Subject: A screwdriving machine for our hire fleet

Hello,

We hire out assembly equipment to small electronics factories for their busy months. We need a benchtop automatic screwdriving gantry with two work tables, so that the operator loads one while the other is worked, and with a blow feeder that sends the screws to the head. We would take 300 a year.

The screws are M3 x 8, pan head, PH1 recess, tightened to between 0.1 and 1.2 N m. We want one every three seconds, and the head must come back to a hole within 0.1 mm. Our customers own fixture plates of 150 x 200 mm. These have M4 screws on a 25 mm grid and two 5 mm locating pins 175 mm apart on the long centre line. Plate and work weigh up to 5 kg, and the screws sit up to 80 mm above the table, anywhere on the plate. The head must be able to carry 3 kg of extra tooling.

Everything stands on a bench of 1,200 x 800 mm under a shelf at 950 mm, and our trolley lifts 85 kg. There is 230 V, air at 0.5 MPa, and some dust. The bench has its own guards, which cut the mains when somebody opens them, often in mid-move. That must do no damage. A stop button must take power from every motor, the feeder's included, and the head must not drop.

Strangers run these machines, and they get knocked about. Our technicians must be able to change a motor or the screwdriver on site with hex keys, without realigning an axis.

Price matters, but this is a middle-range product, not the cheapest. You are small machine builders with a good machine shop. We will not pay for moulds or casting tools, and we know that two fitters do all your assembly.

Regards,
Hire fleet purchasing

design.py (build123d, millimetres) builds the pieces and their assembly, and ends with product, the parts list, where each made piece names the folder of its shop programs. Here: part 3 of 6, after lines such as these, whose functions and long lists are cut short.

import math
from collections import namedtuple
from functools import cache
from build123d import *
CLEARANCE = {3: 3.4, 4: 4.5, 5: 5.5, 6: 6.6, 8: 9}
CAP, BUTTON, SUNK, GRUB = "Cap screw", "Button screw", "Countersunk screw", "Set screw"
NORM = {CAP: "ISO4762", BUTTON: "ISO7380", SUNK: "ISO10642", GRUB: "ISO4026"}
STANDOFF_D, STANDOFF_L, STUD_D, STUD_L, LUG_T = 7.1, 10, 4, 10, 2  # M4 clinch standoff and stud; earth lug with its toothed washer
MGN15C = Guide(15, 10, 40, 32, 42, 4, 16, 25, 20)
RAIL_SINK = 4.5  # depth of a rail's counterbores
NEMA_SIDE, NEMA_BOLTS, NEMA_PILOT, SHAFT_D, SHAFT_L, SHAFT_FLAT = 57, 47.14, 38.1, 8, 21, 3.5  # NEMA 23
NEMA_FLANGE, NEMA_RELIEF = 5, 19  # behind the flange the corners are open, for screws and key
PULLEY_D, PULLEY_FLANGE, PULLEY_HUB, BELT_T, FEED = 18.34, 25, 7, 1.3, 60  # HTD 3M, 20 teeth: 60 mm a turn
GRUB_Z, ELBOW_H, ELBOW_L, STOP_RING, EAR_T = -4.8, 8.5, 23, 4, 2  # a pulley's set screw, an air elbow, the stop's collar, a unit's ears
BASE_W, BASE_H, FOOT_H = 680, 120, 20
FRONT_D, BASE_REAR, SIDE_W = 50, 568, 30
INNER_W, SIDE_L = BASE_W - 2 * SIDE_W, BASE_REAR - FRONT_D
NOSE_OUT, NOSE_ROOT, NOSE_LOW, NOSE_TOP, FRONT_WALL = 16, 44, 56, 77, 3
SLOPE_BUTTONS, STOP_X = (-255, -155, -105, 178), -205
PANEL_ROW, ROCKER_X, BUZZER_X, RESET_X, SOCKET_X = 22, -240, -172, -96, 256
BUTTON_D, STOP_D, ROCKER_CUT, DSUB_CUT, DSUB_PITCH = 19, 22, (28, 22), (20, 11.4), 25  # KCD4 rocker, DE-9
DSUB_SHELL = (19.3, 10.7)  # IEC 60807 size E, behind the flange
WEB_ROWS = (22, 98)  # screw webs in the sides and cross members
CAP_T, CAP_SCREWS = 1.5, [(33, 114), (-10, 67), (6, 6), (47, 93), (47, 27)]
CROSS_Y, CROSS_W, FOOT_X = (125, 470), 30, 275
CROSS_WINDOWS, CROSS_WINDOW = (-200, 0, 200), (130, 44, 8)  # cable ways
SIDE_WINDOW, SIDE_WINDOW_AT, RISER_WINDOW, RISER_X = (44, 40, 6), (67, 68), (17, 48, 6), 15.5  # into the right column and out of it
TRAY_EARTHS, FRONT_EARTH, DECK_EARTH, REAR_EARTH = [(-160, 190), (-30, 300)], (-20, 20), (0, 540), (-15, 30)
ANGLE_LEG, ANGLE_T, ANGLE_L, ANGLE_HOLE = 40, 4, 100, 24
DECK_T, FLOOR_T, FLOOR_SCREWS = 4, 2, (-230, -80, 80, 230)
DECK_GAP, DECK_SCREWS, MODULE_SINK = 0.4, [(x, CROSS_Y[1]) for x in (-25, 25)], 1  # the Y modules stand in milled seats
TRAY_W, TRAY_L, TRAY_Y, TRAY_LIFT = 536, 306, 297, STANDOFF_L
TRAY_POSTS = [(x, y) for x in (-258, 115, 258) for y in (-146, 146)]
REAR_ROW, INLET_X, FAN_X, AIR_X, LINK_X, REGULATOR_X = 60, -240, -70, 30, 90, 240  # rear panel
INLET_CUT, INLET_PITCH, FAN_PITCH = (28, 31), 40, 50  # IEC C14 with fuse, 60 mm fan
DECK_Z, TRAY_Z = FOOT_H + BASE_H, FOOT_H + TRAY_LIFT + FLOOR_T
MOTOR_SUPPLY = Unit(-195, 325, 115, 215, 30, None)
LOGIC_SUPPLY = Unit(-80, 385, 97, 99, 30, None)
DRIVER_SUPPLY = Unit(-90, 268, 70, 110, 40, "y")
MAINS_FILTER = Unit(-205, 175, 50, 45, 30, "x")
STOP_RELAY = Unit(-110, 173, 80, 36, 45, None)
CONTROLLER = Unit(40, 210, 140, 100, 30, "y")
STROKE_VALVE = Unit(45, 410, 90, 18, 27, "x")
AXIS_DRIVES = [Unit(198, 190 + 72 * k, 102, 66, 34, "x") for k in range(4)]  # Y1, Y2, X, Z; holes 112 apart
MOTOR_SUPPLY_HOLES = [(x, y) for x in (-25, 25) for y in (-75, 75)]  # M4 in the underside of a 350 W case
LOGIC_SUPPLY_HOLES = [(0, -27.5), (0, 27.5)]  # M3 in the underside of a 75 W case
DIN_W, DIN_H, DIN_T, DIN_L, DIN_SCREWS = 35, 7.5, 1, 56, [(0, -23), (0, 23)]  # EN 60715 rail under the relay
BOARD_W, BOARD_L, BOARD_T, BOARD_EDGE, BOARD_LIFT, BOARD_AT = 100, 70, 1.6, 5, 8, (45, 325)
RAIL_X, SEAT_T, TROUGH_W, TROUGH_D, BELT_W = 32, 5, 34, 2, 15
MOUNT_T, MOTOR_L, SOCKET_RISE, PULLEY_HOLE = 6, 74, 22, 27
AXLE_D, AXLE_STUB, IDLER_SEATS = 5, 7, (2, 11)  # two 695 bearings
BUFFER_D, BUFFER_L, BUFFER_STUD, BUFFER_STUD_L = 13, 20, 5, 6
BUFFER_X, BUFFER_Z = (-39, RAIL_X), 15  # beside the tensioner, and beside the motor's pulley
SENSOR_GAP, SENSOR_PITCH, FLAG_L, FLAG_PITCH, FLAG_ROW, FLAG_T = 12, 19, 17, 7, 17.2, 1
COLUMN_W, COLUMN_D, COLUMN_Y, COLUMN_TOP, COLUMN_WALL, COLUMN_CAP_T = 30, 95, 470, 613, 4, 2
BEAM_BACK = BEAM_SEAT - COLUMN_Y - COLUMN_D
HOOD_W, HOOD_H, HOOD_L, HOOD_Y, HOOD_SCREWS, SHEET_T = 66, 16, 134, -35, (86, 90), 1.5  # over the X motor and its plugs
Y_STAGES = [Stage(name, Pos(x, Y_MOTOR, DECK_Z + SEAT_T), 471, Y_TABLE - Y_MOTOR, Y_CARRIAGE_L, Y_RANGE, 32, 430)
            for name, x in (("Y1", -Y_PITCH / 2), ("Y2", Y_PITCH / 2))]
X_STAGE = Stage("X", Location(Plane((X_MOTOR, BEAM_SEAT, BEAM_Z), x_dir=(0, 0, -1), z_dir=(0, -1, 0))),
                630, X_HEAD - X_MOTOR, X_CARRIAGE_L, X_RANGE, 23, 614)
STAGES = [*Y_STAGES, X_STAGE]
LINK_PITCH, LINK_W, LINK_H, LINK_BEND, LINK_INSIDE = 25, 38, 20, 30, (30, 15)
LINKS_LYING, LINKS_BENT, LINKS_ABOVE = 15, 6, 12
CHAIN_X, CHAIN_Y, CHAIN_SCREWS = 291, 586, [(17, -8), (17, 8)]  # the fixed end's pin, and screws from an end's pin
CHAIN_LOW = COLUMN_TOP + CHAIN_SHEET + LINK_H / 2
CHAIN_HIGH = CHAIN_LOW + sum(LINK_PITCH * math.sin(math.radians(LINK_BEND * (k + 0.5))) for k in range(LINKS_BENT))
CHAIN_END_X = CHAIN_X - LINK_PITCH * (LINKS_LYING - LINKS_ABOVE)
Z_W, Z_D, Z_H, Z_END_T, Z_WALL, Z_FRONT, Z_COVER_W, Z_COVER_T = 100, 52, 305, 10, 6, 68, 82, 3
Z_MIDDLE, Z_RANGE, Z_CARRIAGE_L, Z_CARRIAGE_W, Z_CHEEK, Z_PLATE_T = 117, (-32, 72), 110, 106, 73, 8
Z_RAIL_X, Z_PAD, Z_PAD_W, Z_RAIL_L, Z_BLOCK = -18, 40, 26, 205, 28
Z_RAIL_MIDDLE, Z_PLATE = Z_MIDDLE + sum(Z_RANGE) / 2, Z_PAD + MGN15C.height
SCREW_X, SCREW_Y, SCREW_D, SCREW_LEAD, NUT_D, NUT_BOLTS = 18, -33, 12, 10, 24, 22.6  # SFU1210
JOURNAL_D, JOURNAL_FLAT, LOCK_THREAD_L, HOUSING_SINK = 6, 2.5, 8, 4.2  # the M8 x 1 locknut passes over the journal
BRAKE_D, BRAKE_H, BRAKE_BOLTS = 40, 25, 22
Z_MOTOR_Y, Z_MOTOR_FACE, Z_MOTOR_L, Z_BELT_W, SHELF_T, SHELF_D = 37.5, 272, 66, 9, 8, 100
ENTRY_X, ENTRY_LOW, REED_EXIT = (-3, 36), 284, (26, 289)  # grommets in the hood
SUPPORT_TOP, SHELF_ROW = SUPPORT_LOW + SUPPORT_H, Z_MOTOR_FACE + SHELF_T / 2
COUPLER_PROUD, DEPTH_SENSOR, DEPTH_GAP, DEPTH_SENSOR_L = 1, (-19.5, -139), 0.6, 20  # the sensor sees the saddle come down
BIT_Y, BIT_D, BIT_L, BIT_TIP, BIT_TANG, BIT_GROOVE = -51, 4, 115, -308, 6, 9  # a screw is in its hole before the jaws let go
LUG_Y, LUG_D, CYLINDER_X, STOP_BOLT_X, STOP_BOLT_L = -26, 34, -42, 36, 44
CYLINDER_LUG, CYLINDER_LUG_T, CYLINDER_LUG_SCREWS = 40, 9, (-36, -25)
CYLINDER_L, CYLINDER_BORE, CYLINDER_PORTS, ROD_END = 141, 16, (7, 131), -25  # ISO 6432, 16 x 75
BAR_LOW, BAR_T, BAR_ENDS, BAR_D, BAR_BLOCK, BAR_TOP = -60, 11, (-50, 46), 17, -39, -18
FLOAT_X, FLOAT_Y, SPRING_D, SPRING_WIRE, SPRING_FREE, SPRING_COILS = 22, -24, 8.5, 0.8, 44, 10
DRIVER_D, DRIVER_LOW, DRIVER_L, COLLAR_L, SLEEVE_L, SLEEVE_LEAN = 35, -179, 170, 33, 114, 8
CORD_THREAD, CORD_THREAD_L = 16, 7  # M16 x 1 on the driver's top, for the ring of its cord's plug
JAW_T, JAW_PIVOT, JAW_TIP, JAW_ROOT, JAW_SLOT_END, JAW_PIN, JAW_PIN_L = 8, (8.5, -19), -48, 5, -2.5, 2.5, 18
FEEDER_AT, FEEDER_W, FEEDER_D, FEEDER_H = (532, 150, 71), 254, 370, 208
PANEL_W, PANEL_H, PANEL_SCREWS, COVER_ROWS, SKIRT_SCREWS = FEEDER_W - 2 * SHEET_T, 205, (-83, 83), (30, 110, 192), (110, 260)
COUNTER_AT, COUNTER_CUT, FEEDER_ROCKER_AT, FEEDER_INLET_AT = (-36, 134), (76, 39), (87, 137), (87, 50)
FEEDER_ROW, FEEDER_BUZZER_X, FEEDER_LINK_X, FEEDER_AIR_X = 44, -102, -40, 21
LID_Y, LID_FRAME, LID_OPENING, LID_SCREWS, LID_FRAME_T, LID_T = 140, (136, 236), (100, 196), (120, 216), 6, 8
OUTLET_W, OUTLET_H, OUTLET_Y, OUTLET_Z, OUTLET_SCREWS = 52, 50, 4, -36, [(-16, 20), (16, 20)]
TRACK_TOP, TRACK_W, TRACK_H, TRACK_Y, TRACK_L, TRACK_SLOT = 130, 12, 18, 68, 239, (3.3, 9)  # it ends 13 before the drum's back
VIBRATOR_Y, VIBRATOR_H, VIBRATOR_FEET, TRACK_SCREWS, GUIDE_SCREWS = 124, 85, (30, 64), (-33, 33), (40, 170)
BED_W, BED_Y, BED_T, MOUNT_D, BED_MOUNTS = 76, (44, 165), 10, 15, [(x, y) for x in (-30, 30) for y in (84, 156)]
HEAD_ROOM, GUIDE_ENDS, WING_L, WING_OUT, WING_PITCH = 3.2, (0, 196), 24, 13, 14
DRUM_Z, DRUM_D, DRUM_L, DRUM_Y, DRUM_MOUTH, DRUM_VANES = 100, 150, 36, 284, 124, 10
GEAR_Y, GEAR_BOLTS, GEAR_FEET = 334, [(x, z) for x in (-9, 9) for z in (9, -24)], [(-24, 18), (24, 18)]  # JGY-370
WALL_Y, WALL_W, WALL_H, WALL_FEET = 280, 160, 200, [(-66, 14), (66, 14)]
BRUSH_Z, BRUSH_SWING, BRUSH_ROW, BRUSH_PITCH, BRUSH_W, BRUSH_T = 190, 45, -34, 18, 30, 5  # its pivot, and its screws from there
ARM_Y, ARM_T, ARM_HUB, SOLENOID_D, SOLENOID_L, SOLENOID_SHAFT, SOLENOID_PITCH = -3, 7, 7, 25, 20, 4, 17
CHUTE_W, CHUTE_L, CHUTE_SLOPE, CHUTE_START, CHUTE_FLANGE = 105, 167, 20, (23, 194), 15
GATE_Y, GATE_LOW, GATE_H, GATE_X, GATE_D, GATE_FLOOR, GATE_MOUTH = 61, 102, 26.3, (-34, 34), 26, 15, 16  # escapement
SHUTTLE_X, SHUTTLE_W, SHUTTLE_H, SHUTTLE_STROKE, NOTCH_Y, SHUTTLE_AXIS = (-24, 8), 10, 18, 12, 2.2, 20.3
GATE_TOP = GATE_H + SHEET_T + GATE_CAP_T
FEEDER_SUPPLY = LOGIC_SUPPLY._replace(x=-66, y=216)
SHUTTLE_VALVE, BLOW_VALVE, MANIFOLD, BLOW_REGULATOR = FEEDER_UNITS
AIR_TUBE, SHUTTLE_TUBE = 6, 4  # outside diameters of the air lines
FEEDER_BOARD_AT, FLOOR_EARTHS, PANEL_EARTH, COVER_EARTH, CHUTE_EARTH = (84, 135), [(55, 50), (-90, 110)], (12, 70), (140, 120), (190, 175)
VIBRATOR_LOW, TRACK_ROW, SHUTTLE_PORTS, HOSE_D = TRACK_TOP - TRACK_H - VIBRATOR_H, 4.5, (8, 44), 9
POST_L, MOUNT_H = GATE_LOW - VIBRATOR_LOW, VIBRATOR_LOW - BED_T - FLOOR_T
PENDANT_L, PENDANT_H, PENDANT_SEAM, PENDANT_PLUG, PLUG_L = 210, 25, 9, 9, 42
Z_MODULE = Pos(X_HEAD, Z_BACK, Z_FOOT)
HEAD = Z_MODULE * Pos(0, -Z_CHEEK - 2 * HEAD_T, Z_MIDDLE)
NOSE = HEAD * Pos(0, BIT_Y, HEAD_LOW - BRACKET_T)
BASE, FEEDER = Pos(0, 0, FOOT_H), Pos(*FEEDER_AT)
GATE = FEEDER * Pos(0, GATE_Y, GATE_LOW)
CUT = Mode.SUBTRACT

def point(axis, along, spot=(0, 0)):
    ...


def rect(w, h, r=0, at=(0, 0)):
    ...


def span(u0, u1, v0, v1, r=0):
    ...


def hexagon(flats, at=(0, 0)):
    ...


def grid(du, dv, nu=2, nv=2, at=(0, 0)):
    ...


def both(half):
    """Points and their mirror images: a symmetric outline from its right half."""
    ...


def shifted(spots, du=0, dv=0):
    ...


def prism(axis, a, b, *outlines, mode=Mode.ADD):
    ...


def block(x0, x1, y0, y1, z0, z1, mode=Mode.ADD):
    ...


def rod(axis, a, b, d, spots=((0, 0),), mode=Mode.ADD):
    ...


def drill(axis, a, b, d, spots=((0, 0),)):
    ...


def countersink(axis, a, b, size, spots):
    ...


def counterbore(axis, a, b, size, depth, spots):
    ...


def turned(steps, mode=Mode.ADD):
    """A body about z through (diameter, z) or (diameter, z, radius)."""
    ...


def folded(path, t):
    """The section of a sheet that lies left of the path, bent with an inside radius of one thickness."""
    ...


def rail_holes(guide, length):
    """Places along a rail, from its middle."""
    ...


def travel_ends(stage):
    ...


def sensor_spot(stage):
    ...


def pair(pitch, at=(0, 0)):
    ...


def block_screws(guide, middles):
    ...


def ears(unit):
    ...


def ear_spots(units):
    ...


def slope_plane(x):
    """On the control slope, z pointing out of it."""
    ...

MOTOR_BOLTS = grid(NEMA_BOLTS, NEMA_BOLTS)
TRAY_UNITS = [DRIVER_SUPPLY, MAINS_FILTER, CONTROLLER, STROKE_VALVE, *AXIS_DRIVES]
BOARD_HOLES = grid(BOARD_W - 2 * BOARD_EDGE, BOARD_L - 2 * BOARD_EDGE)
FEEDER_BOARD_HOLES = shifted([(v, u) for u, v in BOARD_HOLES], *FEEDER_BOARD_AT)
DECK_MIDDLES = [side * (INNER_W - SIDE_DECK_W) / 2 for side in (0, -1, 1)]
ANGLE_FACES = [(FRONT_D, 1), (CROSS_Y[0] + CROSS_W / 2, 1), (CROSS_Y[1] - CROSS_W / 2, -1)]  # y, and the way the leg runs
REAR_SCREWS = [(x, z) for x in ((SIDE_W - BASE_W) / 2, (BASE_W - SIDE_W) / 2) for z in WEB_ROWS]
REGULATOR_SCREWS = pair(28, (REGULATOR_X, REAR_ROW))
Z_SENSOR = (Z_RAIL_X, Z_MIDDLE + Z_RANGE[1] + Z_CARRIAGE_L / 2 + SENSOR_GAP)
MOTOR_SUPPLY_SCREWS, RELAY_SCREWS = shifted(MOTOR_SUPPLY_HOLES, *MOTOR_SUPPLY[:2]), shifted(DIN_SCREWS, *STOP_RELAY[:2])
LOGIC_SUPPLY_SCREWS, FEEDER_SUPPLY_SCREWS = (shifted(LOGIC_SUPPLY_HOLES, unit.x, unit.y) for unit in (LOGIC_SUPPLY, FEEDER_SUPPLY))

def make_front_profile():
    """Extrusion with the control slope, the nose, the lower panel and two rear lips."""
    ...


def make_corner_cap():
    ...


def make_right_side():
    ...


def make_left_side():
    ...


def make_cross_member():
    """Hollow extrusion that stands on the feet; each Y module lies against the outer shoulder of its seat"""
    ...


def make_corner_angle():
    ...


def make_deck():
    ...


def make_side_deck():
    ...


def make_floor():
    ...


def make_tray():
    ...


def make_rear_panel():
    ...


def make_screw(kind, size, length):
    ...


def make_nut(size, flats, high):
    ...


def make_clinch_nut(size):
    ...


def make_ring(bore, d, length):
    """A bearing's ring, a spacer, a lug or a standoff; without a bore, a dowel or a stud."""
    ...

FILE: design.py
def make_rubber_mount():
    with BuildPart() as mount:
        rod("z", 0, MOUNT_H, MOUNT_D)
        rod("z", MOUNT_H, MOUNT_H + BED_T, 4)
        drill("z", 0, 5, 4)
    return mount.part


def make_base_foot():
    with BuildPart() as foot:
        turned([(0, -FOOT_H), (48, -FOOT_H, 2), (54, -4), (54, 0, 1), (8, 0), (8, 12), (0, 12)])
    return foot.part


def make_feeder_foot():
    with BuildPart() as foot:
        turned([(0, 0), (29, 0, 2), (38, 25, 1), (8, 25), (8, FEEDER_AT[2] + 12), (0, FEEDER_AT[2] + 12)])
        prism("z", 25, 31.5, hexagon(13))
    return foot.part


def make_grommet(hole, sheet):
    with BuildPart() as grommet:
        turned([(hole - 3, -1.5), (hole + 2, -1.5, 1), (hole + 2, 0), (hole, 0), (hole, sheet), (hole + 2, sheet), (hole + 2, sheet + 1.5, 1),
                (hole - 3, sheet + 1.5)])
    return grommet.part


def make_edge_grommet(window, wall):
    """Lines a cable way"""
    w, h, r = window
    with BuildPart() as grommet:
        prism("z", 0, wall, rect(w, h, r))
        for z in (-1.2, wall):
            prism("z", z, z + 1.2, rect(w + 1.6, h + 1.6, r + 0.8))
        prism("z", -2, wall + 2, rect(w - 2, h - 2, r - 1), mode=CUT)
    return grommet.part


def make_cable_entry():
    """A slit grommet that slides into the hood's notch."""
    top = Z_H - SHEET_T - ENTRY_LOW
    with BuildPart() as entry:
        prism("y", 0, SHEET_T, span(*ENTRY_X, 0, top, 3))
        for y in (-1.5, SHEET_T):
            prism("y", y, y + 1.5, span(ENTRY_X[0] - 2, ENTRY_X[1] + 2, -2, top, 2))
        prism("y", -2, 4, span(1, 11.5, 1.5, top + 5, 3), span(25, 31, 1.5, top + 5, 2.5), mode=CUT)
    return entry.part


def make_buffer():
    with BuildPart() as buffer:
        turned([(0, -BUFFER_STUD_L), (BUFFER_STUD, -BUFFER_STUD_L), (BUFFER_STUD, 0), (BUFFER_D, 0), (BUFFER_D, BUFFER_L, 1), (0, BUFFER_L)])
    return buffer.part


# ================================================================ bought: guides and drives
def rail_section(guide, play=0):
    half, top = guide.rail_w / 2 + play, guide.rail_h
    return both([(half, 0), (half, top - 3.7), (half - 1.2, top - 2.5), (half, top - 1.3), (half, top + play)])


def make_rail(guide, length):
    with BuildPart() as rail:
        prism("y", -length / 2, length / 2, rail_section(guide))
        counterbore("z", guide.rail_h, 0, 3, RAIL_SINK, [(0, y) for y in rail_holes(guide, length)])
    return rail.part


def make_guide_block(guide):
    half, end = guide.block_w / 2, guide.block_l / 2
    with BuildPart() as runner:
        block(-half, half, 6.5 - end, end - 6.5, guide.under, guide.height)
        block(0.4 - half, half - 0.4, -end, end, guide.under, guide.height - 0.5)  # ball returns and wipers
        prism("y", -end, end, rail_section(guide, 0.02), mode=CUT)
        drill("z", guide.height, guide.height - 3.8, 3, block_screws(guide, [(0, 0)]))
    return runner.part


def motor_sockets(length):
    """Power and encoder, on the motor's -y side."""
    return [(x, SOCKET_RISE - length) for x in (-10, 10)]


def make_stator(length, holes):
    half = NEMA_SIDE / 2
    with BuildPart() as stator:
        for a, b in ((0, -10), (28 - length, -length)):
            prism("z", a, b, rect(NEMA_SIDE, NEMA_SIDE, 5))
        prism("z", -10, 28 - length, both([(half - 7, 0.5 - half), (half - 0.5, 7 - half), (half - 0.5, half - 7), (half - 7, half - 0.5)]))
        rod("z", 0, 1.6, NEMA_PILOT)
        drill("z", 1.6, 6 - length, SHAFT_D + 0.04)
        drill("z", -10, 28 - length, 34.2)
        prism("z", -NEMA_FLANGE, -length, *[rect(NEMA_RELIEF, NEMA_RELIEF, 4, at) for at in grid(NEMA_SIDE, NEMA_SIDE)], mode=CUT)
        drill("z", 0, -NEMA_FLANGE, holes, MOTOR_BOLTS)
        prism("y", -half, 4 - half, *[rect(14, 7, 0, at) for at in motor_sockets(length)], mode=CUT)
    return stator.part


def make_rotor(length):
    with BuildPart() as rotor:
        rod("z", 7 - length, SHAFT_L, SHAFT_D)
        rod("z", -10.05, 28.05 - length, 34)
        block(SHAFT_FLAT, SHAFT_D, -4, 4, 2, SHAFT_L, CUT)
    return rotor.part


def toothed_wheel(width):
    """Twenty teeth between two flanges, round a belt that runs from z = 0 to width."""
    rod("z", -0.5, width + 0.5, PULLEY_D)
    with Locations((0, 0, width / 2)), PolarLocations(PULLEY_D / 2 - 0.3, 20, 9):
        Cylinder(0.95, width + 1, mode=CUT)
    rod("z", -1.3, -0.5, PULLEY_FLANGE)
    rod("z", width + 0.5, width + 1.3, PULLEY_FLANGE)


def make_pulley(width, bore=SHAFT_D):
    with BuildPart() as pulley:
        toothed_wheel(width)
        rod("z", -1.3, -1.3 - PULLEY_HUB, 18)
        drill("z", -10, width + 2, bore)
        drill("x", 0, 9, 4, [(0, GRUB_Z)])
    return pulley.part


def make_idler():
    with BuildPart() as idler:
        toothed_wheel(BELT_W)
        drill("z", -2, IDLER_SEATS[0] + 4, 12.99)
        drill("z", IDLER_SEATS[1], BELT_W + 2, 12.99)
        drill("z", 0, BELT_W, 11)
    return idler.part


def make_belt(centres, width):
    with BuildPart() as belt:
        with BuildSketch(), Locations((0, -centres / 2)):
            SlotCenterToCenter(centres, PULLEY_D + 2 * BELT_T, rotation=90)
            SlotCenterToCenter(centres, PULLEY_D, rotation=90, mode=CUT)
        extrude(amount=width)
    return belt.part


def make_home_sensor():
    with BuildPart() as sensor:
        prism("z", 0, 4, rect(26, 7, 2))
        block(-6.3, 6.3, -3, 3, 3, 21)
        block(-2.5, 2.5, -3, 3, 12, 21, CUT)
        drill("z", 0, 4, CLEARANCE[3], pair(SENSOR_PITCH))
    return sensor.part


def make_ball_screw():
    """Bought with its ends machined. The top steps down from bearing seat and M8 x 1 thread to the pulley's journal."""
    shoulder, step, top = SUPPORT_TOP - 14, SUPPORT_TOP + LOCK_THREAD_L, Z_MOTOR_FACE + SHAFT_L
    with BuildPart() as screw:
        rod("z", 4, step, SHAFT_D)
        rod("z", Z_END_T + BRAKE_H + 3, shoulder, SCREW_D)
        rod("z", step, top, JOURNAL_D)
        block(JOURNAL_FLAT, SHAFT_D, -4, 4, step + 1, top, CUT)
        block(SHAFT_FLAT, SHAFT_D, -4, 4, 4, Z_END_T + BRAKE_H, CUT)
    return screw.part


def make_ball_nut():
    with BuildPart() as nut:
        rod("z", -10, 0, 40)
        block(-15, 15, -20, 20, -10, 0, Mode.INTERSECT)
        rod("z", 0, 32, NUT_D)
        drill("z", -10, 32, SCREW_D + 0.04)
        drill("z", -10, 0, CLEARANCE[4], grid(NUT_BOLTS, NUT_BOLTS))
    return nut.part


def make_brake():
    with BuildPart() as brake:
        rod("z", 0, BRAKE_H, BRAKE_D)
        drill("z", 0, BRAKE_H, 13.2)
        drill("z", 17, 21, 32)
        drill("z", 0, 8, 3, grid(BRAKE_BOLTS, BRAKE_BOLTS))
    return brake.part


def make_brake_disc():
    with BuildPart() as disc:
        rod("z", 12, BRAKE_H - 1, 13)
        rod("z", 17.1, 20.9, 31)
        drill("z", 12, BRAKE_H, SHAFT_D)
        block(SHAFT_FLAT, 5, -3, 3, 12, BRAKE_H - 1)
    return disc.part


def chain_link(eye=True, pin=True):
    """Along x, with its eyes about the origin and its pins one pitch on; an end piece has a floor in place of one or the other."""
    r, half, inner, step = LINK_H / 2, LINK_W / 2, LINK_INSIDE[0] / 2, LINK_W / 2 - 2
    with BuildPart() as link:
        block(0, LINK_PITCH, inner, half, -r, r)
        rod("y", inner, half, LINK_H, [(0, 0)] * eye + [(LINK_PITCH, 0)] * pin)
        if eye:
            block(-r, 3.6, inner, step + 0.05, -r, r, CUT)
            drill("y", inner, step + 0.05, LINK_H + 0.3)
            drill("y", inner, half, 6.1)
        if pin:
            block(LINK_PITCH - 3.6, LINK_PITCH + r, step - 0.05, half, -r, r, CUT)
            drill("y", step - 0.05, half, LINK_H + 0.3, [(LINK_PITCH, 0)])
            rod("y", inner, step + 0.8, 6, [(LINK_PITCH, 0)])
        mirror(about=Plane.XZ)
        if eye and pin:
            for side in (-1, 1):
                block(3.6, LINK_PITCH - 3.6, -inner, inner, side * LINK_INSIDE[1] / 2, side * r)
        elif pin:
            block(0, LINK_PITCH - 3.6, -inner, inner, -LINK_INSIDE[1] / 2, -r)
            countersink("z", -LINK_INSIDE[1] / 2, -r, 4, [(LINK_PITCH - x, y) for x, y in CHAIN_SCREWS])
        else:
            block(3.6, LINK_PITCH, -inner, inner, LINK_INSIDE[1] / 2, r)
            countersink("z", LINK_INSIDE[1] / 2, r, 4, CHAIN_SCREWS)
    return link.part


def link_angle(k, rolled=0):
    """How far link k has turned up from the beam when the bend has rolled on by so many links."""
    return min(max(LINK_BEND * (k - LINKS_LYING - rolled + 0.5), 0), 180)


def chain_places():
    places, at = [], Vector(CHAIN_X, CHAIN_Y, CHAIN_LOW)
    for k in range(LINKS_LYING + LINKS_BENT + LINKS_ABOVE + 1):
        turn = math.radians(link_angle(k))
        way = Vector(-math.cos(turn), 0, math.sin(turn))
        places.append(Location(Plane(at, x_dir=way, z_dir=(math.sin(turn), 0, math.cos(turn)))))
        at += way * LINK_PITCH
    return places

# ================================================================ bought: head
def make_cylinder():
    with BuildPart() as barrel:
        turned([(6.04, -18), (16, -18), (16, 0), (20, 0), (20, 14), (17.6, 16), (17.6, CYLINDER_L - 19), (20, CYLINDER_L - 17), (20, CYLINDER_L, 1),
                (0, CYLINDER_L), (0, CYLINDER_L - 23), (CYLINDER_BORE, CYLINDER_L - 23), (CYLINDER_BORE, 33), (9, 33), (9, 3), (6.04, 3)])
        drill("z", CYLINDER_L - 23, CYLINDER_L - 6, 7)
        drill("y", -10, 0, 5, [(0, z) for z in CYLINDER_PORTS])
    return barrel.part


def make_piston():
    with BuildPart() as piston:
        rod("z", 0, 125, 6)
        rod("z", 122, 132, CYLINDER_BORE - 0.04)
    return piston.part


def make_rod_coupler():
    """z = 0 lies on the push bar."""
    top = ROD_END + 10 - BAR_LOW - BAR_T
    with BuildPart() as coupler:
        rod("z", -BAR_T - COUPLER_PROUD, 8, 6)
        turned([(0, 8), (12, 8), (15, 9.5), (15, 23), (10, 26), (0, 26)])
        prism("z", 25, top, hexagon(9))
        drill("z", top, top - 10, 6)
    return coupler.part


def make_stop_bolt():
    """Its urethane tip is at z = 0."""
    with BuildPart() as bolt:
        turned([(0, 0), (7, 0, 1), (7, 4), (8, 4.5), (8, STOP_BOLT_L - 5), (5, STOP_BOLT_L - 4), (5, STOP_BOLT_L), (0, STOP_BOLT_L)])
        block(-0.4, 0.4, -3, 3, STOP_BOLT_L - 1.5, STOP_BOLT_L, CUT)
    return bolt.part


def make_air_elbow():
    """A banjo with a throttle; the tube leaves along +y."""
    with BuildPart() as elbow:
        rod("z", -4, 0, 5)
        prism("z", 0, 3, hexagon(8))
        rod("z", 3, 14, 10)
        rod("z", 14, 20, 7)
        rod("y", 0, 8, 7, [(0, ELBOW_H)])
        rod("y", 8, ELBOW_L - 3, 12, [(0, ELBOW_H)])
        rod("y", ELBOW_L - 3, ELBOW_L, 11, [(0, ELBOW_H)])
        drill("y", 9, ELBOW_L, 6.2, [(0, ELBOW_H)])
        drill("y", 0, 9, 2, [(0, ELBOW_H)])
        drill("z", -4, 11, 2.5)
    return elbow.part


# The shell's sections from its lower end: height, half width, half depth, and how far the middle lies forward
DRIVER_ROWS = [(66, 17.5, 17.5, 0), (85, 18, 18, 0.5), (105, 18.5, 18.5, 1), (125, 20.5, 19.5, 2), (148, 20, 19.5, 2), (DRIVER_L, 18, 18, 0.5)]


def make_driver_shell():
    with BuildPart() as shell:
        for z, wide, deep, forward in DRIVER_ROWS:
            with BuildSketch(Plane.XY.offset(z)), Locations((0, -forward)):
                Ellipse(wide, deep)
        loft()
        rod("z", 0, DRIVER_ROWS[0][0], DRIVER_D)
        with Locations((0, -2, 65)):
            Torus(DRIVER_D / 2 - 2, 1.2)  # finger rib under the lever
        block(-6.5, 6.5, -25, -16, 70, 134, CUT)  # bed of the lever
        block(-6, 6, -25, -19.5, 136, 156, CUT)  # rating plate's recess
        for side in (-1, 1):
            prism("x", side * 16, side * 22, *[rect(9, 1.4, 0, at) for at in grid(0, 3, 1, 5, (-7, 147))], mode=CUT)  # vents
        drill("x", 14, 22, 4.5, [(-9, 120), (-4, 164)])  # case screws
        drill("z", 0, 20, 12.1)
        rod("z", DRIVER_L - 2, DRIVER_L + CORD_THREAD_L, CORD_THREAD)  # cord socket
    return shell.part


def make_driver_collar():
    """The clutch's torque ring."""
    with BuildPart() as collar:
        turned([(20, 0), (DRIVER_D, 0), (DRIVER_D, -5), (30, -7), (28, -COLLAR_L, 2), (12.1, -COLLAR_L), (12.1, -6), (20, -6)])
        with Locations((0, 0, -20)), PolarLocations(15.2, 12):
            Cylinder(1.5, 20, mode=CUT)
    return collar.part


def make_driver_lever():
    with BuildPart() as lever:
        prism("x", -6.3, 6.3, [(-16, 71), (-22, 71, 2), (-24.5, 108, 20), (-23, 133, 2), (-16, 133)])
        rod("x", -7.8, 7.8, 5, [(-23, 108)])
        drill("y", -26, -23.5, 4.5, [(0, 108)])
    return lever.part


def make_cord_plug():
    """Its ring is screwed onto the driver's top; the sleeve keeps the cord from kinking."""
    with BuildPart() as sleeve:
        for z, d in ((13, 15), (50, 14.5), (80, 14), (105, 13), (SLEEVE_L, 10)):
            with BuildSketch(Plane.XY.offset(z)), Locations((SLEEVE_LEAN * (z / SLEEVE_L) ** 3, 0)):
                Circle(d / 2)
        loft()
        turned([(0, CORD_THREAD_L + 1), (CORD_THREAD, CORD_THREAD_L + 1), (CORD_THREAD, 0), (21, 0), (21, 11), (16, 13), (0, 13)])
    return sleeve.part


def make_driver_spindle():
    floor = BIT_TIP + BIT_L - DRIVER_LOW
    with BuildPart() as spindle:
        rod("z", 1 - COLLAR_L, 19, 12)
        rod("z", -5.95, -0.05, 19)
        drill("z", -COLLAR_L, floor, BIT_D)
        block(0.5, BIT_D, -BIT_D, BIT_D, floor - BIT_TANG, floor)
        rod("x", 0.4 - BIT_D / 2, -BIT_D, 1.8, [(0, floor - BIT_GROOVE)])  # the chuck's sprung ball
    return spindle.part


def make_bit():
    """Its round shank lets it out downward through the nose and the jaws."""
    groove = BIT_L - BIT_GROOVE
    with BuildPart() as bit:
        turned([(0, 0), (1, 0), (2.9, 2.5), (2.9, 5), (BIT_D, 9), (BIT_D, groove - 1), (3.1, groove - 1), (3.1, groove + 1), (BIT_D, groove + 1),
                (BIT_D, BIT_L), (0, BIT_L)])
        block(0.5, BIT_D, -BIT_D, BIT_D, BIT_L - BIT_TANG, BIT_L, CUT)
        prism("z", 0, 3, *[rect(2, 2, 0, at) for at in grid(2.6, 2.6)], mode=CUT)
    return bit.part


def make_depth_sensor():
    """z = 0 lies on the head plate."""
    face = MGN15C.height - DEPTH_GAP
    with BuildPart() as sensor:
        rod("z", face - DEPTH_SENSOR_L, face, 5)
        prism("z", 0, 2.5, hexagon(7))
    return sensor.part


def make_reed_switch():
    with BuildPart() as switch:
        rod("z", -3, 3, 18.8)
        block(-2.5, 2.5, 8.8, 14, -10, 10)
        drill("z", -10, 10, 17.6)
        block(-10, 10, -10, -2.5, -3, 3, CUT)
    return switch.part


# ================================================================ bought: panel parts, with the panel's face at z = 0
def make_push_button():
    with BuildPart() as button:
        turned([(0, -26), (16, -26), (16, -12), (BUTTON_D, -12), (BUTTON_D, 0), (22, 0), (22, 0.8), (19, 2), (15.4, 2), (15.4, 1), (14.6, 1),
                (14.6, 2.2), (0, 2.2)])
    return button.part


def make_stop_button():
    with BuildPart() as button:
        turned([(0, -32), (20, -32), (20, -12), (STOP_D, -12), (STOP_D, STOP_RING), (26, STOP_RING), (26, 7), (20, 7), (20, 9), (29, 10, 1), (29, 17, 2),
                (16, 20, 10), (0, 20)])
    return button.part


def make_buzzer():
    with BuildPart() as buzzer:
        turned([(0, -26), (16, -26), (16, -12), (BUTTON_D, -12), (BUTTON_D, 0), (22, 0), (22, 3), (20, 3), (19, 9, 2), (0, 9)])
        drill("z", 9, 6, 2.5, grid(6, 6))
    return buzzer.part


def snap_in(size, depth, panel):
    """A body for a square cut-out, with a barb on the left and on the right."""
    w, h = size[0] - 0.2, size[1] - 0.2
    prism("z", 0, -depth, rect(w, h, 1.8))
    prism("y", -5, 5, both([(w / 2, -panel - 5), (w / 2 + 0.6, -panel)]))


def make_switch(panel):
    with BuildPart() as switch:
        snap_in(ROCKER_CUT, 22, panel)
        prism("z", 0, 2.5, rect(32, 26, 1.5))
        block(-11.5, 11.5, -9, 9, -1, 2.5, CUT)
    return switch.part


def make_rocker():
    with BuildPart() as rocker:
        prism("y", -9, 9, [(-11.5, -1), (11.5, -1), (11.5, 7.5), (0, 4.5), (-11.5, 3.5)])
    return rocker.part


def make_counter():
    with BuildPart() as counter:
        snap_in(COUNTER_CUT, 24, SHEET_T)
        prism("z", 0, 3, rect(83, 44, 3))
        prism("z", 3, 2, rect(70, 32, 1), mode=CUT)
        prism("z", 2, 2.6, *[rect(12, 5, 1, at) for at in grid(16, 0, 4, 1, (0, -11))])
    return counter.part


def make_mains_inlet():
    with BuildPart() as inlet:
        prism("z", 0, 3, both([(14, -17.5, 3), (25.5, 0, 4), (14, 17.5, 3)]))
        prism("z", 0, -22, rect(INLET_CUT[0] - 0.6, INLET_CUT[1] - 0.6, 1.5))
        prism("z", 3, -14, both([(12, -3), (12, 8), (7.5, 13)]), mode=CUT)  # IEC 60320 C14
        prism("z", -14, -1, *[rect(2, 4, 0, at) for at in ((-7, 3), (0, 7), (7, 3))])
        prism("z", 3, 2, rect(22, 8, 1, (0, -10)), mode=CUT)  # fuse drawer
        countersink("z", 3, 0, 3, pair(INLET_PITCH))
    return inlet.part


def make_signal_socket():
    with BuildPart() as socket:
        turned([(0, -14), (16, -14), (16, 0), (19, 0), (19, 2), (16, 2), (16, 8), (13, 8), (13, -1), (0, -1)])
        rod("z", -1, 6, 1.5, [tuple(p.position)[:2] for p in PolarLocations(3.8, 5, 90)])
    return socket.part


def make_bulkhead(thread, flats, outer_bore, inner_bore):
    with BuildPart() as union:
        rod("z", -16, 14, thread)
        prism("z", 0, 7, hexagon(flats))
        rod("z", 14, 16, thread + 1)
        drill("z", 0, 16, outer_bore)
        drill("z", -16, 0, inner_bore)
    return union.part


def d_shell(grow=0):
    return both([(7 + grow, -4 - grow, 1.5), (8.4 + grow, 4 + grow, 1.5)])  # DE-9


def make_pendant_socket():
    with BuildPart() as socket:
        prism("z", 0, 1, rect(31, 12.5, 1))
        prism("z", 0, 6, d_shell())
        prism("z", -9, 0, rect(*DSUB_SHELL, 2.5))
        drill("z", 0, 1, 3.1, pair(DSUB_PITCH))
    return socket.part


def make_jack_post():
    with BuildPart() as post:
        prism("z", 0, 5, hexagon(4.75))
        rod("z", 0, -5, 3)
        drill("z", 5, 1, 3)
    return post.part


def make_pendant_plug():
    with BuildPart() as plug:
        prism("y", -7, 7, both([(17, 0, 1), (17, 9, 2), (9, 13, 2), (7, 30, 2)]))
        turned([(0, 30), (11, 30), (9, PLUG_L), (0, PLUG_L)])
        prism("z", 0, -4.5, d_shell(0.6))
        prism("z", 0, -4.5, d_shell(0.1), mode=CUT)
        rod("z", -3.5, 14, 3, pair(DSUB_PITCH))
        rod("z", 12, 28, 6, pair(DSUB_PITCH))
    return plug.part


def pendant_outline():
    return both([(41, 0, 12), (41, 105, 30), (52, 125, 20), (52, PENDANT_L, 16)])


def make_pendant_base():
    with BuildPart() as case:
        prism("z", 0, PENDANT_SEAM, pendant_outline())
        fillet(case.edges().group_by(Axis.Z)[0], 4)
        block(-18, 18, -1, 12, 1, PENDANT_PLUG + 8)
        prism("y", -1, 4, [(u, v + PENDANT_PLUG, r) for u, v, r in d_shell(0.7)], mode=CUT)
        drill("y", -1, 4, 3, pair(DSUB_PITCH, (0, PENDANT_PLUG)))
    return case.part


def make_pendant_face():
    with BuildPart() as case:
        prism("z", PENDANT_SEAM, PENDANT_H + 12, pendant_outline())
        prism("x", -60, 60, [(-5, PENDANT_H), (90, PENDANT_H, 80), (150, PENDANT_H + 10, 80), (PENDANT_L + 5, PENDANT_H + 10), (PENDANT_L + 5, 50),
                             (-5, 50)], mode=CUT)
        fillet([e for e in case.edges() if e.bounding_box().min.Z > PENDANT_H - 1 and not (abs(e.center().X) < 1 and 1 < e.center().Y < PENDANT_L - 1)], 7)
        block(-18, 18, -1, 12, 1, PENDANT_PLUG + 8, CUT)
        prism("z", PENDANT_H + 9, PENDANT_H + 11, rect(72, 40, 2, (0, 181)), mode=CUT)  # screen
        prism("z", PENDANT_H, PENDANT_H + 0.8, *[rect(9, 8, 0, at) for at in grid(12, 11, 5, 6, (0, 50))])  # keys
    return case.part


# ================================================================ bought: electrics and air
def unit_case(unit):
    """A case, on its flange or sub-base if it has one."""
    block(-unit.w / 2, unit.w / 2, -unit.l / 2, unit.l / 2, 0, unit.h)
    if unit.ears:
        prism("z", 0, EAR_T, rect(unit.w + 20, 14, 2) if unit.ears == "x" else rect(14, unit.l + 20, 2))
        drill("z", 0, EAR_T, CLEARANCE[4], ears(unit))


def make_supply(unit, size=0, holes=()):
    """A vented case with a row of screw terminals along its front."""
    with BuildPart() as supply:
        unit_case(unit)
        prism("z", unit.h, unit.h - 6, *[rect(7, 9, 0, at) for at in grid(9, 0, 7, 1, (0, 8 - unit.l / 2))], mode=CUT)
        prism("z", unit.h, unit.h - 1, *[rect(unit.w - 24, 3, 0, at) for at in grid(0, 8, 1, 7, (0, unit.l / 2 - 36))], mode=CUT)
        if holes:
            drill("z", 0, size + 1, size, holes)
    return supply.part


def make_terminal_box(unit, across, rows):
    """A case with keyed sockets in its top."""
    with BuildPart() as case:
        unit_case(unit)
        prism("z", unit.h, unit.h - 6, *[rect(10, 9, 0, at) for at in sockets(unit, across, rows)], mode=CUT)
    return case.part


def make_din_rail():
    half, lip = DIN_W / 2, DIN_H - DIN_T
    with BuildPart() as rail:
        prism("y", -DIN_L / 2, DIN_L / 2, folded([(-half, lip), (4 - half, lip), (4 - half, 0), (half - 4, 0), (half - 4, lip), (half, lip)], DIN_T))
        drill("z", 0, DIN_T, CLEARANCE[4], DIN_SCREWS)
    return rail.part


def make_stop_relay():
    """Its foot clips under the rail's lips."""
    unit, half, lip = STOP_RELAY, DIN_W / 2, DIN_H - DIN_T
    with BuildPart() as relay:
        prism("y", -unit.l / 2, unit.l / 2, both([(half, DIN_H), (half, lip), (half - 0.6, lip), (half + 0.4, 3), (half + 1.5, 3), (half + 1.5, 18),
                                                  (half + 3, 18), (half + 3, 3), (unit.w / 2, 3), (unit.w / 2, unit.h)]))
        prism("y", -unit.l / 2, unit.l / 2, *[span(side * (half - 1), side * half, DIN_H, 18) for side in (-1, 1)], mode=CUT)
        prism("z", unit.h, unit.h - 6, *[rect(10, 9, 0, at) for at in sockets(unit, 6, 2)], mode=CUT)
    return relay.part


def sockets(unit, across, rows):
    return grid((unit.w - 18) / (across - 1), (unit.l - 18) / max(rows - 1, 1), across, rows)


def valve_ports(unit):
    return grid(14, 0, 3, 1, (-12, 0)) if unit.ears == "x" else grid(0, 12, 1, 3, (0, -6))


def make_valve(unit, tubes=(AIR_TUBE,) * 3):
    with BuildPart() as valve:
        unit_case(unit)
        rod("z", unit.h, unit.h + 8, 10, valve_ports(unit))
        for tube, port in zip(tubes, valve_ports(unit)):
            drill("z", unit.h + 8, unit.h - 4, tube + 0.2, [port])
    return valve.part


def make_blow_regulator():
    inlet, knob, outlet = valve_ports(BLOW_REGULATOR)
    top = BLOW_REGULATOR.h
    with BuildPart() as regulator:
        unit_case(BLOW_REGULATOR)
        rod("z", top, top + 8, 10, [inlet, outlet])
        rod("z", top, top + 12, 12, [knob])
        drill("z", top + 8, top - 4, 6.2, [inlet, outlet])
    return regulator.part


def make_fan():
    with BuildPart() as fan:
        prism("z", 0, 15, rect(60, 60, 4))
        drill("z", 0, 15, 56)
        rod("z", 0, 14, 24)
        with Locations((0, 0, 7)), PolarLocations(20, 7):
            Box(17.5, 14, 1, rotation=(40, 0, 0))
        drill("z", 0, 15, CLEARANCE[4], grid(FAN_PITCH, FAN_PITCH))
    return fan.part


def make_regulator():
    """Filter and regulator with gauge, on its own bracket; y is up."""
    with BuildPart() as regulator:
        block(-20, 20, -8, 24, 0, 4)
        block(-20, 20, 8, 34, 4, 38)
        rod("y", 34, 56, 26, [(0, 20)])
        rod("y", 8, -44, 18, [(0, 22)])
        rod("z", 38, 48, 26, [(0, 21)])
        drill("x", -20, 20, 8.2, [(21, 24)])
        drill("z", 0, 4, 4, pair(28))
    return regulator.part


# ================================================================ bought: feeder
def make_gearmotor():
    with BuildPart() as motor:
        prism("y", 0, 22, span(-16, 16, -31, 15, 3))
        rod("z", -31, -62, 22, [(0, 12)])
        drill("y", 0, 6, 3, GEAR_BOLTS)
        drill("y", 0, 18, 6.04)
        drill("y", 8, 14, 20)
    return motor.part


def make_gearmotor_shaft():
    with BuildPart() as shaft:
        rod("y", -16, 17, 6)
        rod("y", 8.05, 13.95, 19)
        block(2.5, 4, -16, -2, -3, 3, CUT)
    return shaft.part


def make_vibrator():
    """Base, coil, two leaning leaf springs and a top with a fence for the track."""
    with BuildPart() as vibrator:
        block(-20, 20, -40, 40, 0, 26)
        block(-15, 15, -16, 20, 26, 60)
        prism("x", -14, 14, *[[(y, 26), (y + 3, 26), (y + 13, VIBRATOR_H - 10), (y + 10, VIBRATOR_H - 10)] for y in (-38, 26)])
        block(-14, 14, -40, 40, VIBRATOR_H - 10, VIBRATOR_H)
        block(-TRACK_W / 2 - 4, -TRACK_W / 2, -40, 40, VIBRATOR_H, VIBRATOR_H + 10)
        drill("x", -TRACK_W, 0, CLEARANCE[4], [(y, VIBRATOR_H + TRACK_ROW) for y in TRACK_SCREWS])
        drill("z", 0, 8, 4, grid(*VIBRATOR_FEET))
    return vibrator.part


def make_brush():
    with BuildPart() as brush:
        block(-BRUSH_W / 2, BRUSH_W / 2, -BRUSH_T, 0, -5, 5)
        prism("y", 1 - BRUSH_T, -1, *[span(x - 1, x + 1, TRACK_TOP + HEAD_ROOM - BRUSH_Z - BRUSH_ROW, -5) for x in range(-12, 13, 3)])
        drill("y", -BRUSH_T, 0, CLEARANCE[3], pair(BRUSH_PITCH))
    return brush.part


def make_brush_solenoid():
    with BuildPart() as case:
        rod("y", 0, SOLENOID_L, SOLENOID_D)
        drill("y", 0, SOLENOID_L - 2, SOLENOID_SHAFT + 0.04)
        drill("y", 10, 14, 16)
        drill("y", 0, 6, 3, pair(SOLENOID_PITCH))
    return case.part


def make_brush_shaft():
    tip = ARM_Y - ARM_T - SHEET_T
    with BuildPart() as shaft:
        rod("y", tip, SOLENOID_L - 3, SOLENOID_SHAFT)
        rod("y", 10.05, 13.95, 15)
        block(-2, 2, tip, -SHEET_T, SOLENOID_SHAFT / 2 - 0.5, SOLENOID_SHAFT, CUT)
    return shaft.part


def make_shuttle_cylinder():
    """Its nose points to -z."""
    with BuildPart() as barrel:
        turned([(4.04, -9), (8, -9), (8, 0), (14, 0), (14, 52), (0, 52), (0, 48), (10, 48), (10, 3), (4.04, 3)])
        drill("y", 7, 0, SHUTTLE_TUBE + 0.2, [(0, z) for z in SHUTTLE_PORTS])
    return barrel.part


def make_shuttle_piston():
    with BuildPart() as piston:
        rod("z", -18, 32, 4)
        rod("z", 28, 34, 9.96)
    return piston.part


def make_screw_sensor():
    """Its threshold is taught between a screw's head and the empty ledge."""
    with BuildPart() as sensor:
        rod("z", -5.5, 20, 5)
        prism("z", 0, 2.5, hexagon(8))
    return sensor.part


# ================================================================ assembly
USES, BODIES, WAYS, FASTENERS = {}, {"frame": []}, {}, {}


def fit(piece, shape, places, body="frame", use=None):
    """Copies of a piece, noted under their use and their body; several bodies share the places evenly."""
    places = places if isinstance(places, list) else [places]
    bodies = body if isinstance(body, list) else [body]
    for k, place in enumerate(places):
        name = f"{piece}-{len(USES.setdefault(piece, [])) + 1}"
        for key in {piece, use or piece}:
            USES.setdefault(key, []).append(name)
        BODIES.setdefault(bodies[k * len(bodies) // len(places)], []).append(name)
        WAYS[name] = way_of(place)
    return [place * shape for place in places]


def way_of(place, local=(0, 0, 1)):
    return [round(v, 4) + 0.0 for v in (place * Pos(*local)).position - place.position]


def where(place, *local):
    return [round(v, 3) + 0.0 for v in (place * Pos(*local)).position]


def facing(frames, axis, at, sign, spots=((0, 0),)):
    """Places on a face, their z pointing along the axis by the sign."""
    frames = frames if isinstance(frames, list) else [frames]
    across = {"x": (0, sign, 0), "y": (-sign, 0, 0), "z": (1, 0, 0)}[axis]
    return [f * Location(Plane(point(axis, at, s), x_dir=across, z_dir=point(axis, sign))) for f in frames for s in spots]


def screws(use, kind, size, length, places, body="frame"):
    piece = f"{kind} M{size}x{length}"
    FASTENERS[piece] = {"bought": f"{NORM[kind]} M{size}x{length}", "finish": "blackened steel" if kind in (CAP, GRUB) else "stainless steel"}
    return fit(piece, make_screw(kind, size, length), places, body, use)


def nuts(sheet, size, places, body="frame"):
    return fit(f"Clinch nut M{size}", make_clinch_nut(size), places, body, f"in {sheet}")


def on_stages(at, spots):
    return [p for s in STAGES for p in facing(s.frame, "z", at, 1, spots(s))]


def each_side(frame, at, spots):
    return facing(frame, "x", -at, -1, spots) + facing(frame, "x", at, 1, spots)


def behind(places, depth):
    return [p * Pos(0, 0, -depth) * Rot(180, 0, 0) for p in places]


def on_tray(*units):
    return [Pos(u.x, u.y, TRAY_Z) for u in units]


FRAMES, Y_FRAMES = [s.frame for s in STAGES], [s.frame for s in Y_STAGES]
CARRIAGES = [s.frame * Pos(0, s.middle, 0) for s in STAGES]
IDLERS = [s.frame * Pos(0, -s.span, 0) for s in STAGES]
SLIDES, ROTORS, WHEELS = ([f"{s.name} {part}" for s in STAGES] for part in ("carriage", "rotor", "idler"))
XC, ZS = "X carriage", "Z slide"
ANGLES = [Location(Plane((side * INNER_W / 2, y, FOOT_H + BASE_H / 2), x_dir=(-side, 0, 0), z_dir=(0, 0, -side * way)))
          for y, way in ANGLE_FACES for side in (-1, 1)]
ANGLE_SPOTS = [(ANGLE_HOLE, z - BASE_H / 2) for z in WEB_ROWS]
COLUMN_TOPS = [Pos(side * (BASE_W + COLUMN_W) / 2, COLUMN_Y, COLUMN_TOP - COLUMN_CAP_T) for side in (-1, 1)]
BUTTONS = [BASE * Location(slope_plane(x)) for x in SLOPE_BUTTONS] + facing(BASE, "y", 0, -1, [(RESET_X, PANEL_ROW)])
STOP = BASE * Location(slope_plane(STOP_X))
ROCKER, BUZZER, SOCKET = facing(BASE, "y", 0, -1, [(x, PANEL_ROW) for x in (ROCKER_X, BUZZER_X, SOCKET_X)])
INLET, FAN, AIR, LINK, REGULATOR = facing(BASE, "y", BASE_REAR + FLOOR_T, 1, [(x, REAR_ROW) for x in (INLET_X, FAN_X, AIR_X, LINK_X, REGULATOR_X)])
CHAIN = chain_places()
CHAIN_BODIES = ["frame"] * LINKS_LYING + [f"chain link {k + 1}" for k in range(LINKS_LYING, len(CHAIN) - 1)]
Z_CARRIAGE = Z_MODULE * Pos(0, -Z_PLATE, Z_MIDDLE)
Z_SCREW = Z_MODULE * Pos(SCREW_X, SCREW_Y, 0)
Z_MOTOR = Z_MODULE * Pos(SCREW_X, Z_MOTOR_Y, Z_MOTOR_FACE)
Z_BELT = SUPPORT_TOP + LOCK_THREAD_L + PULLEY_HUB + 1.3
Z_PULLEYS = [Z_SCREW * Pos(0, 0, Z_BELT) * Rot(0, 0, -90), Z_MODULE * Pos(SCREW_X, Z_MOTOR_Y, Z_BELT)]
Z_FLAG = facing(Z_CARRIAGE, "y", -Z_PLATE_T / 2, -1, [(Z_RAIL_X, Z_CARRIAGE_L / 2)])[0]
FLAGS = [c * Pos(-RAIL_X, s.length / 2, FLAG_ROW) for c, s in zip(CARRIAGES, STAGES)] + [Z_FLAG]
SENSORS = on_stages(0, lambda s: [sensor_spot(s)]) + facing(Z_MODULE, "y", -Z_PAD, -1, [Z_SENSOR])
BUFFER_BLOCKS = [s.frame * Pos(x, end, 0) * Rot(0, 0, turn) for s in STAGES for x, end, turn in zip(BUFFER_X, travel_ends(s), (180, 0))]
CYLINDER = HEAD * Pos(CYLINDER_X, LUG_Y, CYLINDER_LUG + CYLINDER_LUG_T)
ELBOWS = [p * Rot(0, 0, lean) for p, lean in zip(facing(CYLINDER, "y", -10, -1, [(0, z) for z in CYLINDER_PORTS]), (32, -12))]
BLOW_ELBOW = GATE * Pos(SHUTTLE_STROKE, NOTCH_Y, GATE_TOP) * Rot(0, 0, -90)
REED = CYLINDER * Pos(0, 0, 97) * Rot(0, 0, 20)
DECKS = [Pos(x, 0, DECK_Z - DECK_T) for x in DECK_MIDDLES]
X_HOOD = X_STAGE.frame * Pos(0, HOOD_Y, BEAM_BACK) * Rot(0, 180, 0)
DRIVER = HEAD * Pos(0, BIT_Y, DRIVER_LOW)
JAWS = [NOSE * Rot(0, 0, turn) * Pos(JAW_PIVOT[0], 0, JAW_PIVOT[1]) for turn in (0, 180)]
FLOATS = pair(2 * FLOAT_X, (0, FLOAT_Y))
COUNTER, FEEDER_ROCKER, FEEDER_INLET, FEEDER_BUZZER, FEEDER_LINK, FEEDER_AIR = facing(
    FEEDER, "y", 0, -1, [COUNTER_AT, FEEDER_ROCKER_AT, FEEDER_INLET_AT, *[(x, FEEDER_ROW) for x in (FEEDER_BUZZER_X, FEEDER_LINK_X, FEEDER_AIR_X)]])
OUTLET = facing(FEEDER, "y", OUTLET_Y, -1, [(0, OUTLET_Z)])[0]
GEARMOTOR = FEEDER * Pos(0, GEAR_Y + FLOOR_T, DRUM_Z)
DRUM = FEEDER * Pos(0, DRUM_Y, DRUM_Z) * Rot(-90, 0, 0)
DRUM_HUB = DRUM * Pos(0, 0, DRUM_L + SHEET_T)
TRACK = FEEDER * Pos(0, TRACK_Y, TRACK_TOP - TRACK_H)
SOLENOID = FEEDER * Pos(0, WALL_Y, BRUSH_Z)
BRUSH = SOLENOID * Rot(0, -BRUSH_SWING / 2, 0)
SHUTTLE_CYLINDER = GATE * Location(Plane((GATE_X[0], 0, SHUTTLE_AXIS), x_dir=(0, 0, 1), z_dir=(-1, 0, 0)))
WINGS = [TRACK * Pos(0, TRACK_L - WING_L / 2, 0) * Rot(0, 0, turn) for turn in (0, 180)]
FEEDER_FLOOR, FEEDER_BACK = FEEDER * Pos(0, 0, FLOOR_T), FEEDER * Pos(0, FEEDER_D, 0) * Rot(0, 0, 180)
CROSS_MEMBERS = [BASE * Pos(0, y, 0) * Rot(0, 0, turn) for y, turn in zip(CROSS_Y, (0, 180))]
CHAIN_ENDS = [Pos(CHAIN_X, CHAIN_Y, CHAIN_LOW), Pos(CHAIN_END_X, CHAIN_Y, CHAIN_HIGH)]
EARTH_STUDS = {"Rear panel": facing(BASE, "y", BASE_REAR + FLOOR_T, -1, [REAR_EARTH]), "Feeder front": facing(FEEDER, "x", -PANEL_W / 2, 1, [PANEL_EARTH]),
               "Feeder back": facing(FEEDER_BACK, "x", PANEL_W / 2, -1, [PANEL_EARTH]), "Feeder cover": facing(FEEDER, "x", -FEEDER_W / 2, 1, [COVER_EARTH]),
               "Filling chute": facing(FEEDER, "x", SHEET_T - CHUTE_W / 2, -1, [CHUTE_EARTH])}
EARTH_SCREWS = {"Tray": facing(Pos(), "z", TRAY_Z, 1, TRAY_EARTHS), "Front profile": facing(BASE, "y", FRONT_D, 1, [FRONT_EARTH]),
                "Deck": facing(DECKS[0], "z", 0, -1, [DECK_EARTH]), "Side deck": facing(DECKS[1:], "z", 0, -1, [DECK_EARTH]),
                "Feeder floor": facing(FEEDER_FLOOR, "z", 0, 1, FLOOR_EARTHS)}
EARTHS = EARTH_SCREWS | {sheet: facing(stud, "z", FLOOR_T if sheet == "Rear panel" else SHEET_T, 1) for sheet, stud in EARTH_STUDS.items()}
PENDANT = FEEDER * Pos(-4, 44, FEEDER_H + LID_FRAME_T + LID_T)
PLUGS = [SOCKET * Pos(0, 0, 6), *facing(PENDANT, "y", -1, -1, [(0, PENDANT_PLUG)])]

if __name__ == "__main__":
    assembly = Compound(children=[
        # base
        *fit("Front profile", make_front_profile(), BASE),  # Front profile
        *fit("Corner cap", make_corner_cap(), facing(BASE, "x", -BASE_W / 2 - CAP_T, 1) + facing(BASE, "x", BASE_W / 2, 1)),  # Corner cap
        *screws("corner caps", BUTTON, 3, 8, each_side(BASE, BASE_W / 2 + CAP_T, CAP_SCREWS)),  # Button screw M3x8
        *fit("Left side", make_left_side(), BASE * Pos(-INNER_W / 2, FRONT_D, 0)),  # Left side
        *fit("Right side", make_right_side(), BASE * Pos(INNER_W / 2, FRONT_D, 0)),  # Right side
        *fit("Cross member", make_cross_member(), CROSS_MEMBERS),  # Cross member
        *fit("Cross grommet", make_edge_grommet(CROSS_WINDOW, CROSS_W),
             facing(CROSS_MEMBERS, "y", -CROSS_W / 2, 1, [(x, REAR_ROW) for x in CROSS_WINDOWS])),  # Cross grommet
        *fit("Side grommet", make_edge_grommet(SIDE_WINDOW, SIDE_W + COLUMN_WALL),
             facing(BASE, "x", INNER_W / 2, 1, shifted([SIDE_WINDOW_AT], COLUMN_Y))),  # Side grommet
        *fit("Corner angle", make_corner_angle(), ANGLES),  # Corner angle
        *screws("angles across", CAP, 5, 12, facing(ANGLES, "y", ANGLE_T, 1, ANGLE_SPOTS)),  # Cap screw M5x12
        *screws("angles to sides", CAP, 5, 12, facing(ANGLES, "x", ANGLE_T, 1, ANGLE_SPOTS)),  # Cap screw M5x12
        *fit("Deck", make_deck(), DECKS[0]),  # Deck
        *fit("Side deck", make_side_deck(), DECKS[1:]),  # Side deck
        *screws("decks", SUNK, 4, 12, facing(DECKS, "z", DECK_T, 1, DECK_SCREWS)),  # Countersunk screw M4x12
        *fit("Floor", make_floor(), BASE),  # Floor
        *screws("floor", BUTTON, 4, 10, facing(BASE, "z", 0, -1, [(x, y) for x in FLOOR_SCREWS for y in CROSS_Y])),  # Button screw M4x10
        *fit("Base foot", make_base_foot(), [BASE * Pos(x, y, 0) for x in (-FOOT_X, FOOT_X) for y in CROSS_Y]),  # Base foot
        *fit("Rear panel", make_rear_panel(), BASE * Pos(0, BASE_REAR, 0)),  # Rear panel
        *screws("rear panel", BUTTON, 4, 10, facing(BASE, "y", BASE_REAR + FLOOR_T, 1, REAR_SCREWS)),  # Button screw M4x10
        # controls and sockets
        *fit("Push button", make_push_button(), BUTTONS),  # Push button
        *fit("Buzzer", make_buzzer(), [BUZZER, FEEDER_BUZZER]),  # Buzzer
        *fit("Button nut", make_nut(BUTTON_D, 22, 3), behind([*BUTTONS, BUZZER], FRONT_WALL) + behind([FEEDER_BUZZER], SHEET_T)),  # Button nut
        *fit("Stop button", make_stop_button(), STOP),  # Stop button
        *fit("Stop collar", make_ring(STOP_D + 0.1, 28, STOP_RING), STOP),  # Stop collar
        *fit("Stop button nut", make_nut(STOP_D, 25, 3), behind([STOP], FRONT_WALL)),  # Stop button nut
        *fit("Mains switch", make_switch(FRONT_WALL), ROCKER),  # Mains switch
        *fit("Switch rocker", make_rocker(), [ROCKER, FEEDER_ROCKER * Rot(0, 0, 90)]),  # Switch rocker
        *fit("Pendant socket", make_pendant_socket(), SOCKET),  # Pendant socket
        *fit("Jack post", make_jack_post(), facing(SOCKET, "z", 1, 1, pair(DSUB_PITCH))),  # Jack post
        *fit("Mains inlet", make_mains_inlet(), [INLET, FEEDER_INLET]),  # Mains inlet
        *screws("inlets", SUNK, 3, 8, facing([INLET, FEEDER_INLET], "z", 3, 1, pair(INLET_PITCH))),  # Countersunk screw M3x8
        *fit("Signal socket", make_signal_socket(), [LINK, FEEDER_LINK]),  # Signal socket
        *fit("Socket nut", make_nut(16, 19, 3), behind([LINK], FLOOR_T) + behind([FEEDER_LINK, OUTLET], SHEET_T)),  # Socket nut
        *fit("Air union", make_bulkhead(14, 17, 8.2, 6.2), [AIR, FEEDER_AIR]),  # Air union
        *fit("Union nut", make_nut(14, 17, 4), behind([AIR], FLOOR_T) + behind([FEEDER_AIR], SHEET_T)),  # Union nut
        *fit("Fan", make_fan(), behind([FAN], FLOOR_T)),  # Fan

        *screws("fan", BUTTON, 4, 25, facing(FAN, "z", 0, 1, grid(FAN_PITCH, FAN_PITCH))),  # Button screw M4x25
        *fit("Fan nut", make_nut(4, 7, 5), facing(FAN, "z", -FLOOR_T - 15, -1, grid(FAN_PITCH, FAN_PITCH))),  # Fan nut
        *fit("Regulator", make_regulator(), REGULATOR),  # Regulator
        *screws("regulator", BUTTON, 4, 6, facing(BASE, "y", BASE_REAR, -1, REGULATOR_SCREWS)),  # Button screw M4x6
        # tray
        *fit("Tray standoff", make_ring(4, STANDOFF_D, STANDOFF_L), facing(BASE, "z", 0, 1, shifted(TRAY_POSTS, 0, TRAY_Y))),  # Tray standoff
        *fit("Tray", make_tray(), BASE * Pos(0, TRAY_Y, TRAY_LIFT)),  # Tray
        *screws("tray", BUTTON, 4, 10, facing(Pos(0, TRAY_Y, 0), "z", TRAY_Z, 1, TRAY_POSTS)),  # Button screw M4x10
        *fit("Motor supply", make_supply(MOTOR_SUPPLY, 4, MOTOR_SUPPLY_HOLES), on_tray(MOTOR_SUPPLY)),  # Motor supply
        *screws("motor supply", BUTTON, 4, 6, facing(BASE, "z", TRAY_LIFT, -1, MOTOR_SUPPLY_SCREWS)),  # Button screw M4x6
        *fit("Logic supply", make_supply(LOGIC_SUPPLY, 3, LOGIC_SUPPLY_HOLES),
             [*on_tray(LOGIC_SUPPLY), FEEDER_FLOOR * Pos(*FEEDER_SUPPLY[:2]) * Rot(0, 0, 180)]),  # Logic supply
        *screws("logic supplies", BUTTON, 3, 5, facing(BASE, "z", TRAY_LIFT, -1, LOGIC_SUPPLY_SCREWS)
                + facing(FEEDER, "z", 0, -1, FEEDER_SUPPLY_SCREWS)),  # Button screw M3x5
        *fit("Driver supply", make_supply(DRIVER_SUPPLY), on_tray(DRIVER_SUPPLY)),  # Driver supply
        *fit("Mains filter", make_terminal_box(MAINS_FILTER, 3, 2), on_tray(MAINS_FILTER)),  # Mains filter
        *fit("DIN rail", make_din_rail(), on_tray(STOP_RELAY)),  # DIN rail
        *screws("tray units", BUTTON, 4, 6, facing(Pos(), "z", TRAY_Z + DIN_T, 1, RELAY_SCREWS)),  # Button screw M4x6
        *fit("Stop relay", make_stop_relay(), on_tray(STOP_RELAY)),  # Stop relay
        *fit("Controller", make_terminal_box(CONTROLLER, 9, 2), on_tray(CONTROLLER)),  # Controller
        *fit("Axis drive", make_terminal_box(AXIS_DRIVES[0], 5, 1), on_tray(*AXIS_DRIVES)),  # Axis drive
        *fit("Stroke valve", make_valve(STROKE_VALVE), on_tray(STROKE_VALVE)),  # Stroke valve
        *screws("tray units", BUTTON, 4, 6, facing(Pos(), "z", TRAY_Z + EAR_T, 1, ear_spots(TRAY_UNITS))),  # Button screw M4x6
        *fit("Board standoff", make_ring(3, 4.2, BOARD_LIFT),
             facing(Pos(*BOARD_AT), "z", TRAY_Z - FLOOR_T, 1, BOARD_HOLES) + facing(FEEDER, "z", 0, 1, FEEDER_BOARD_HOLES)),  # Board standoff
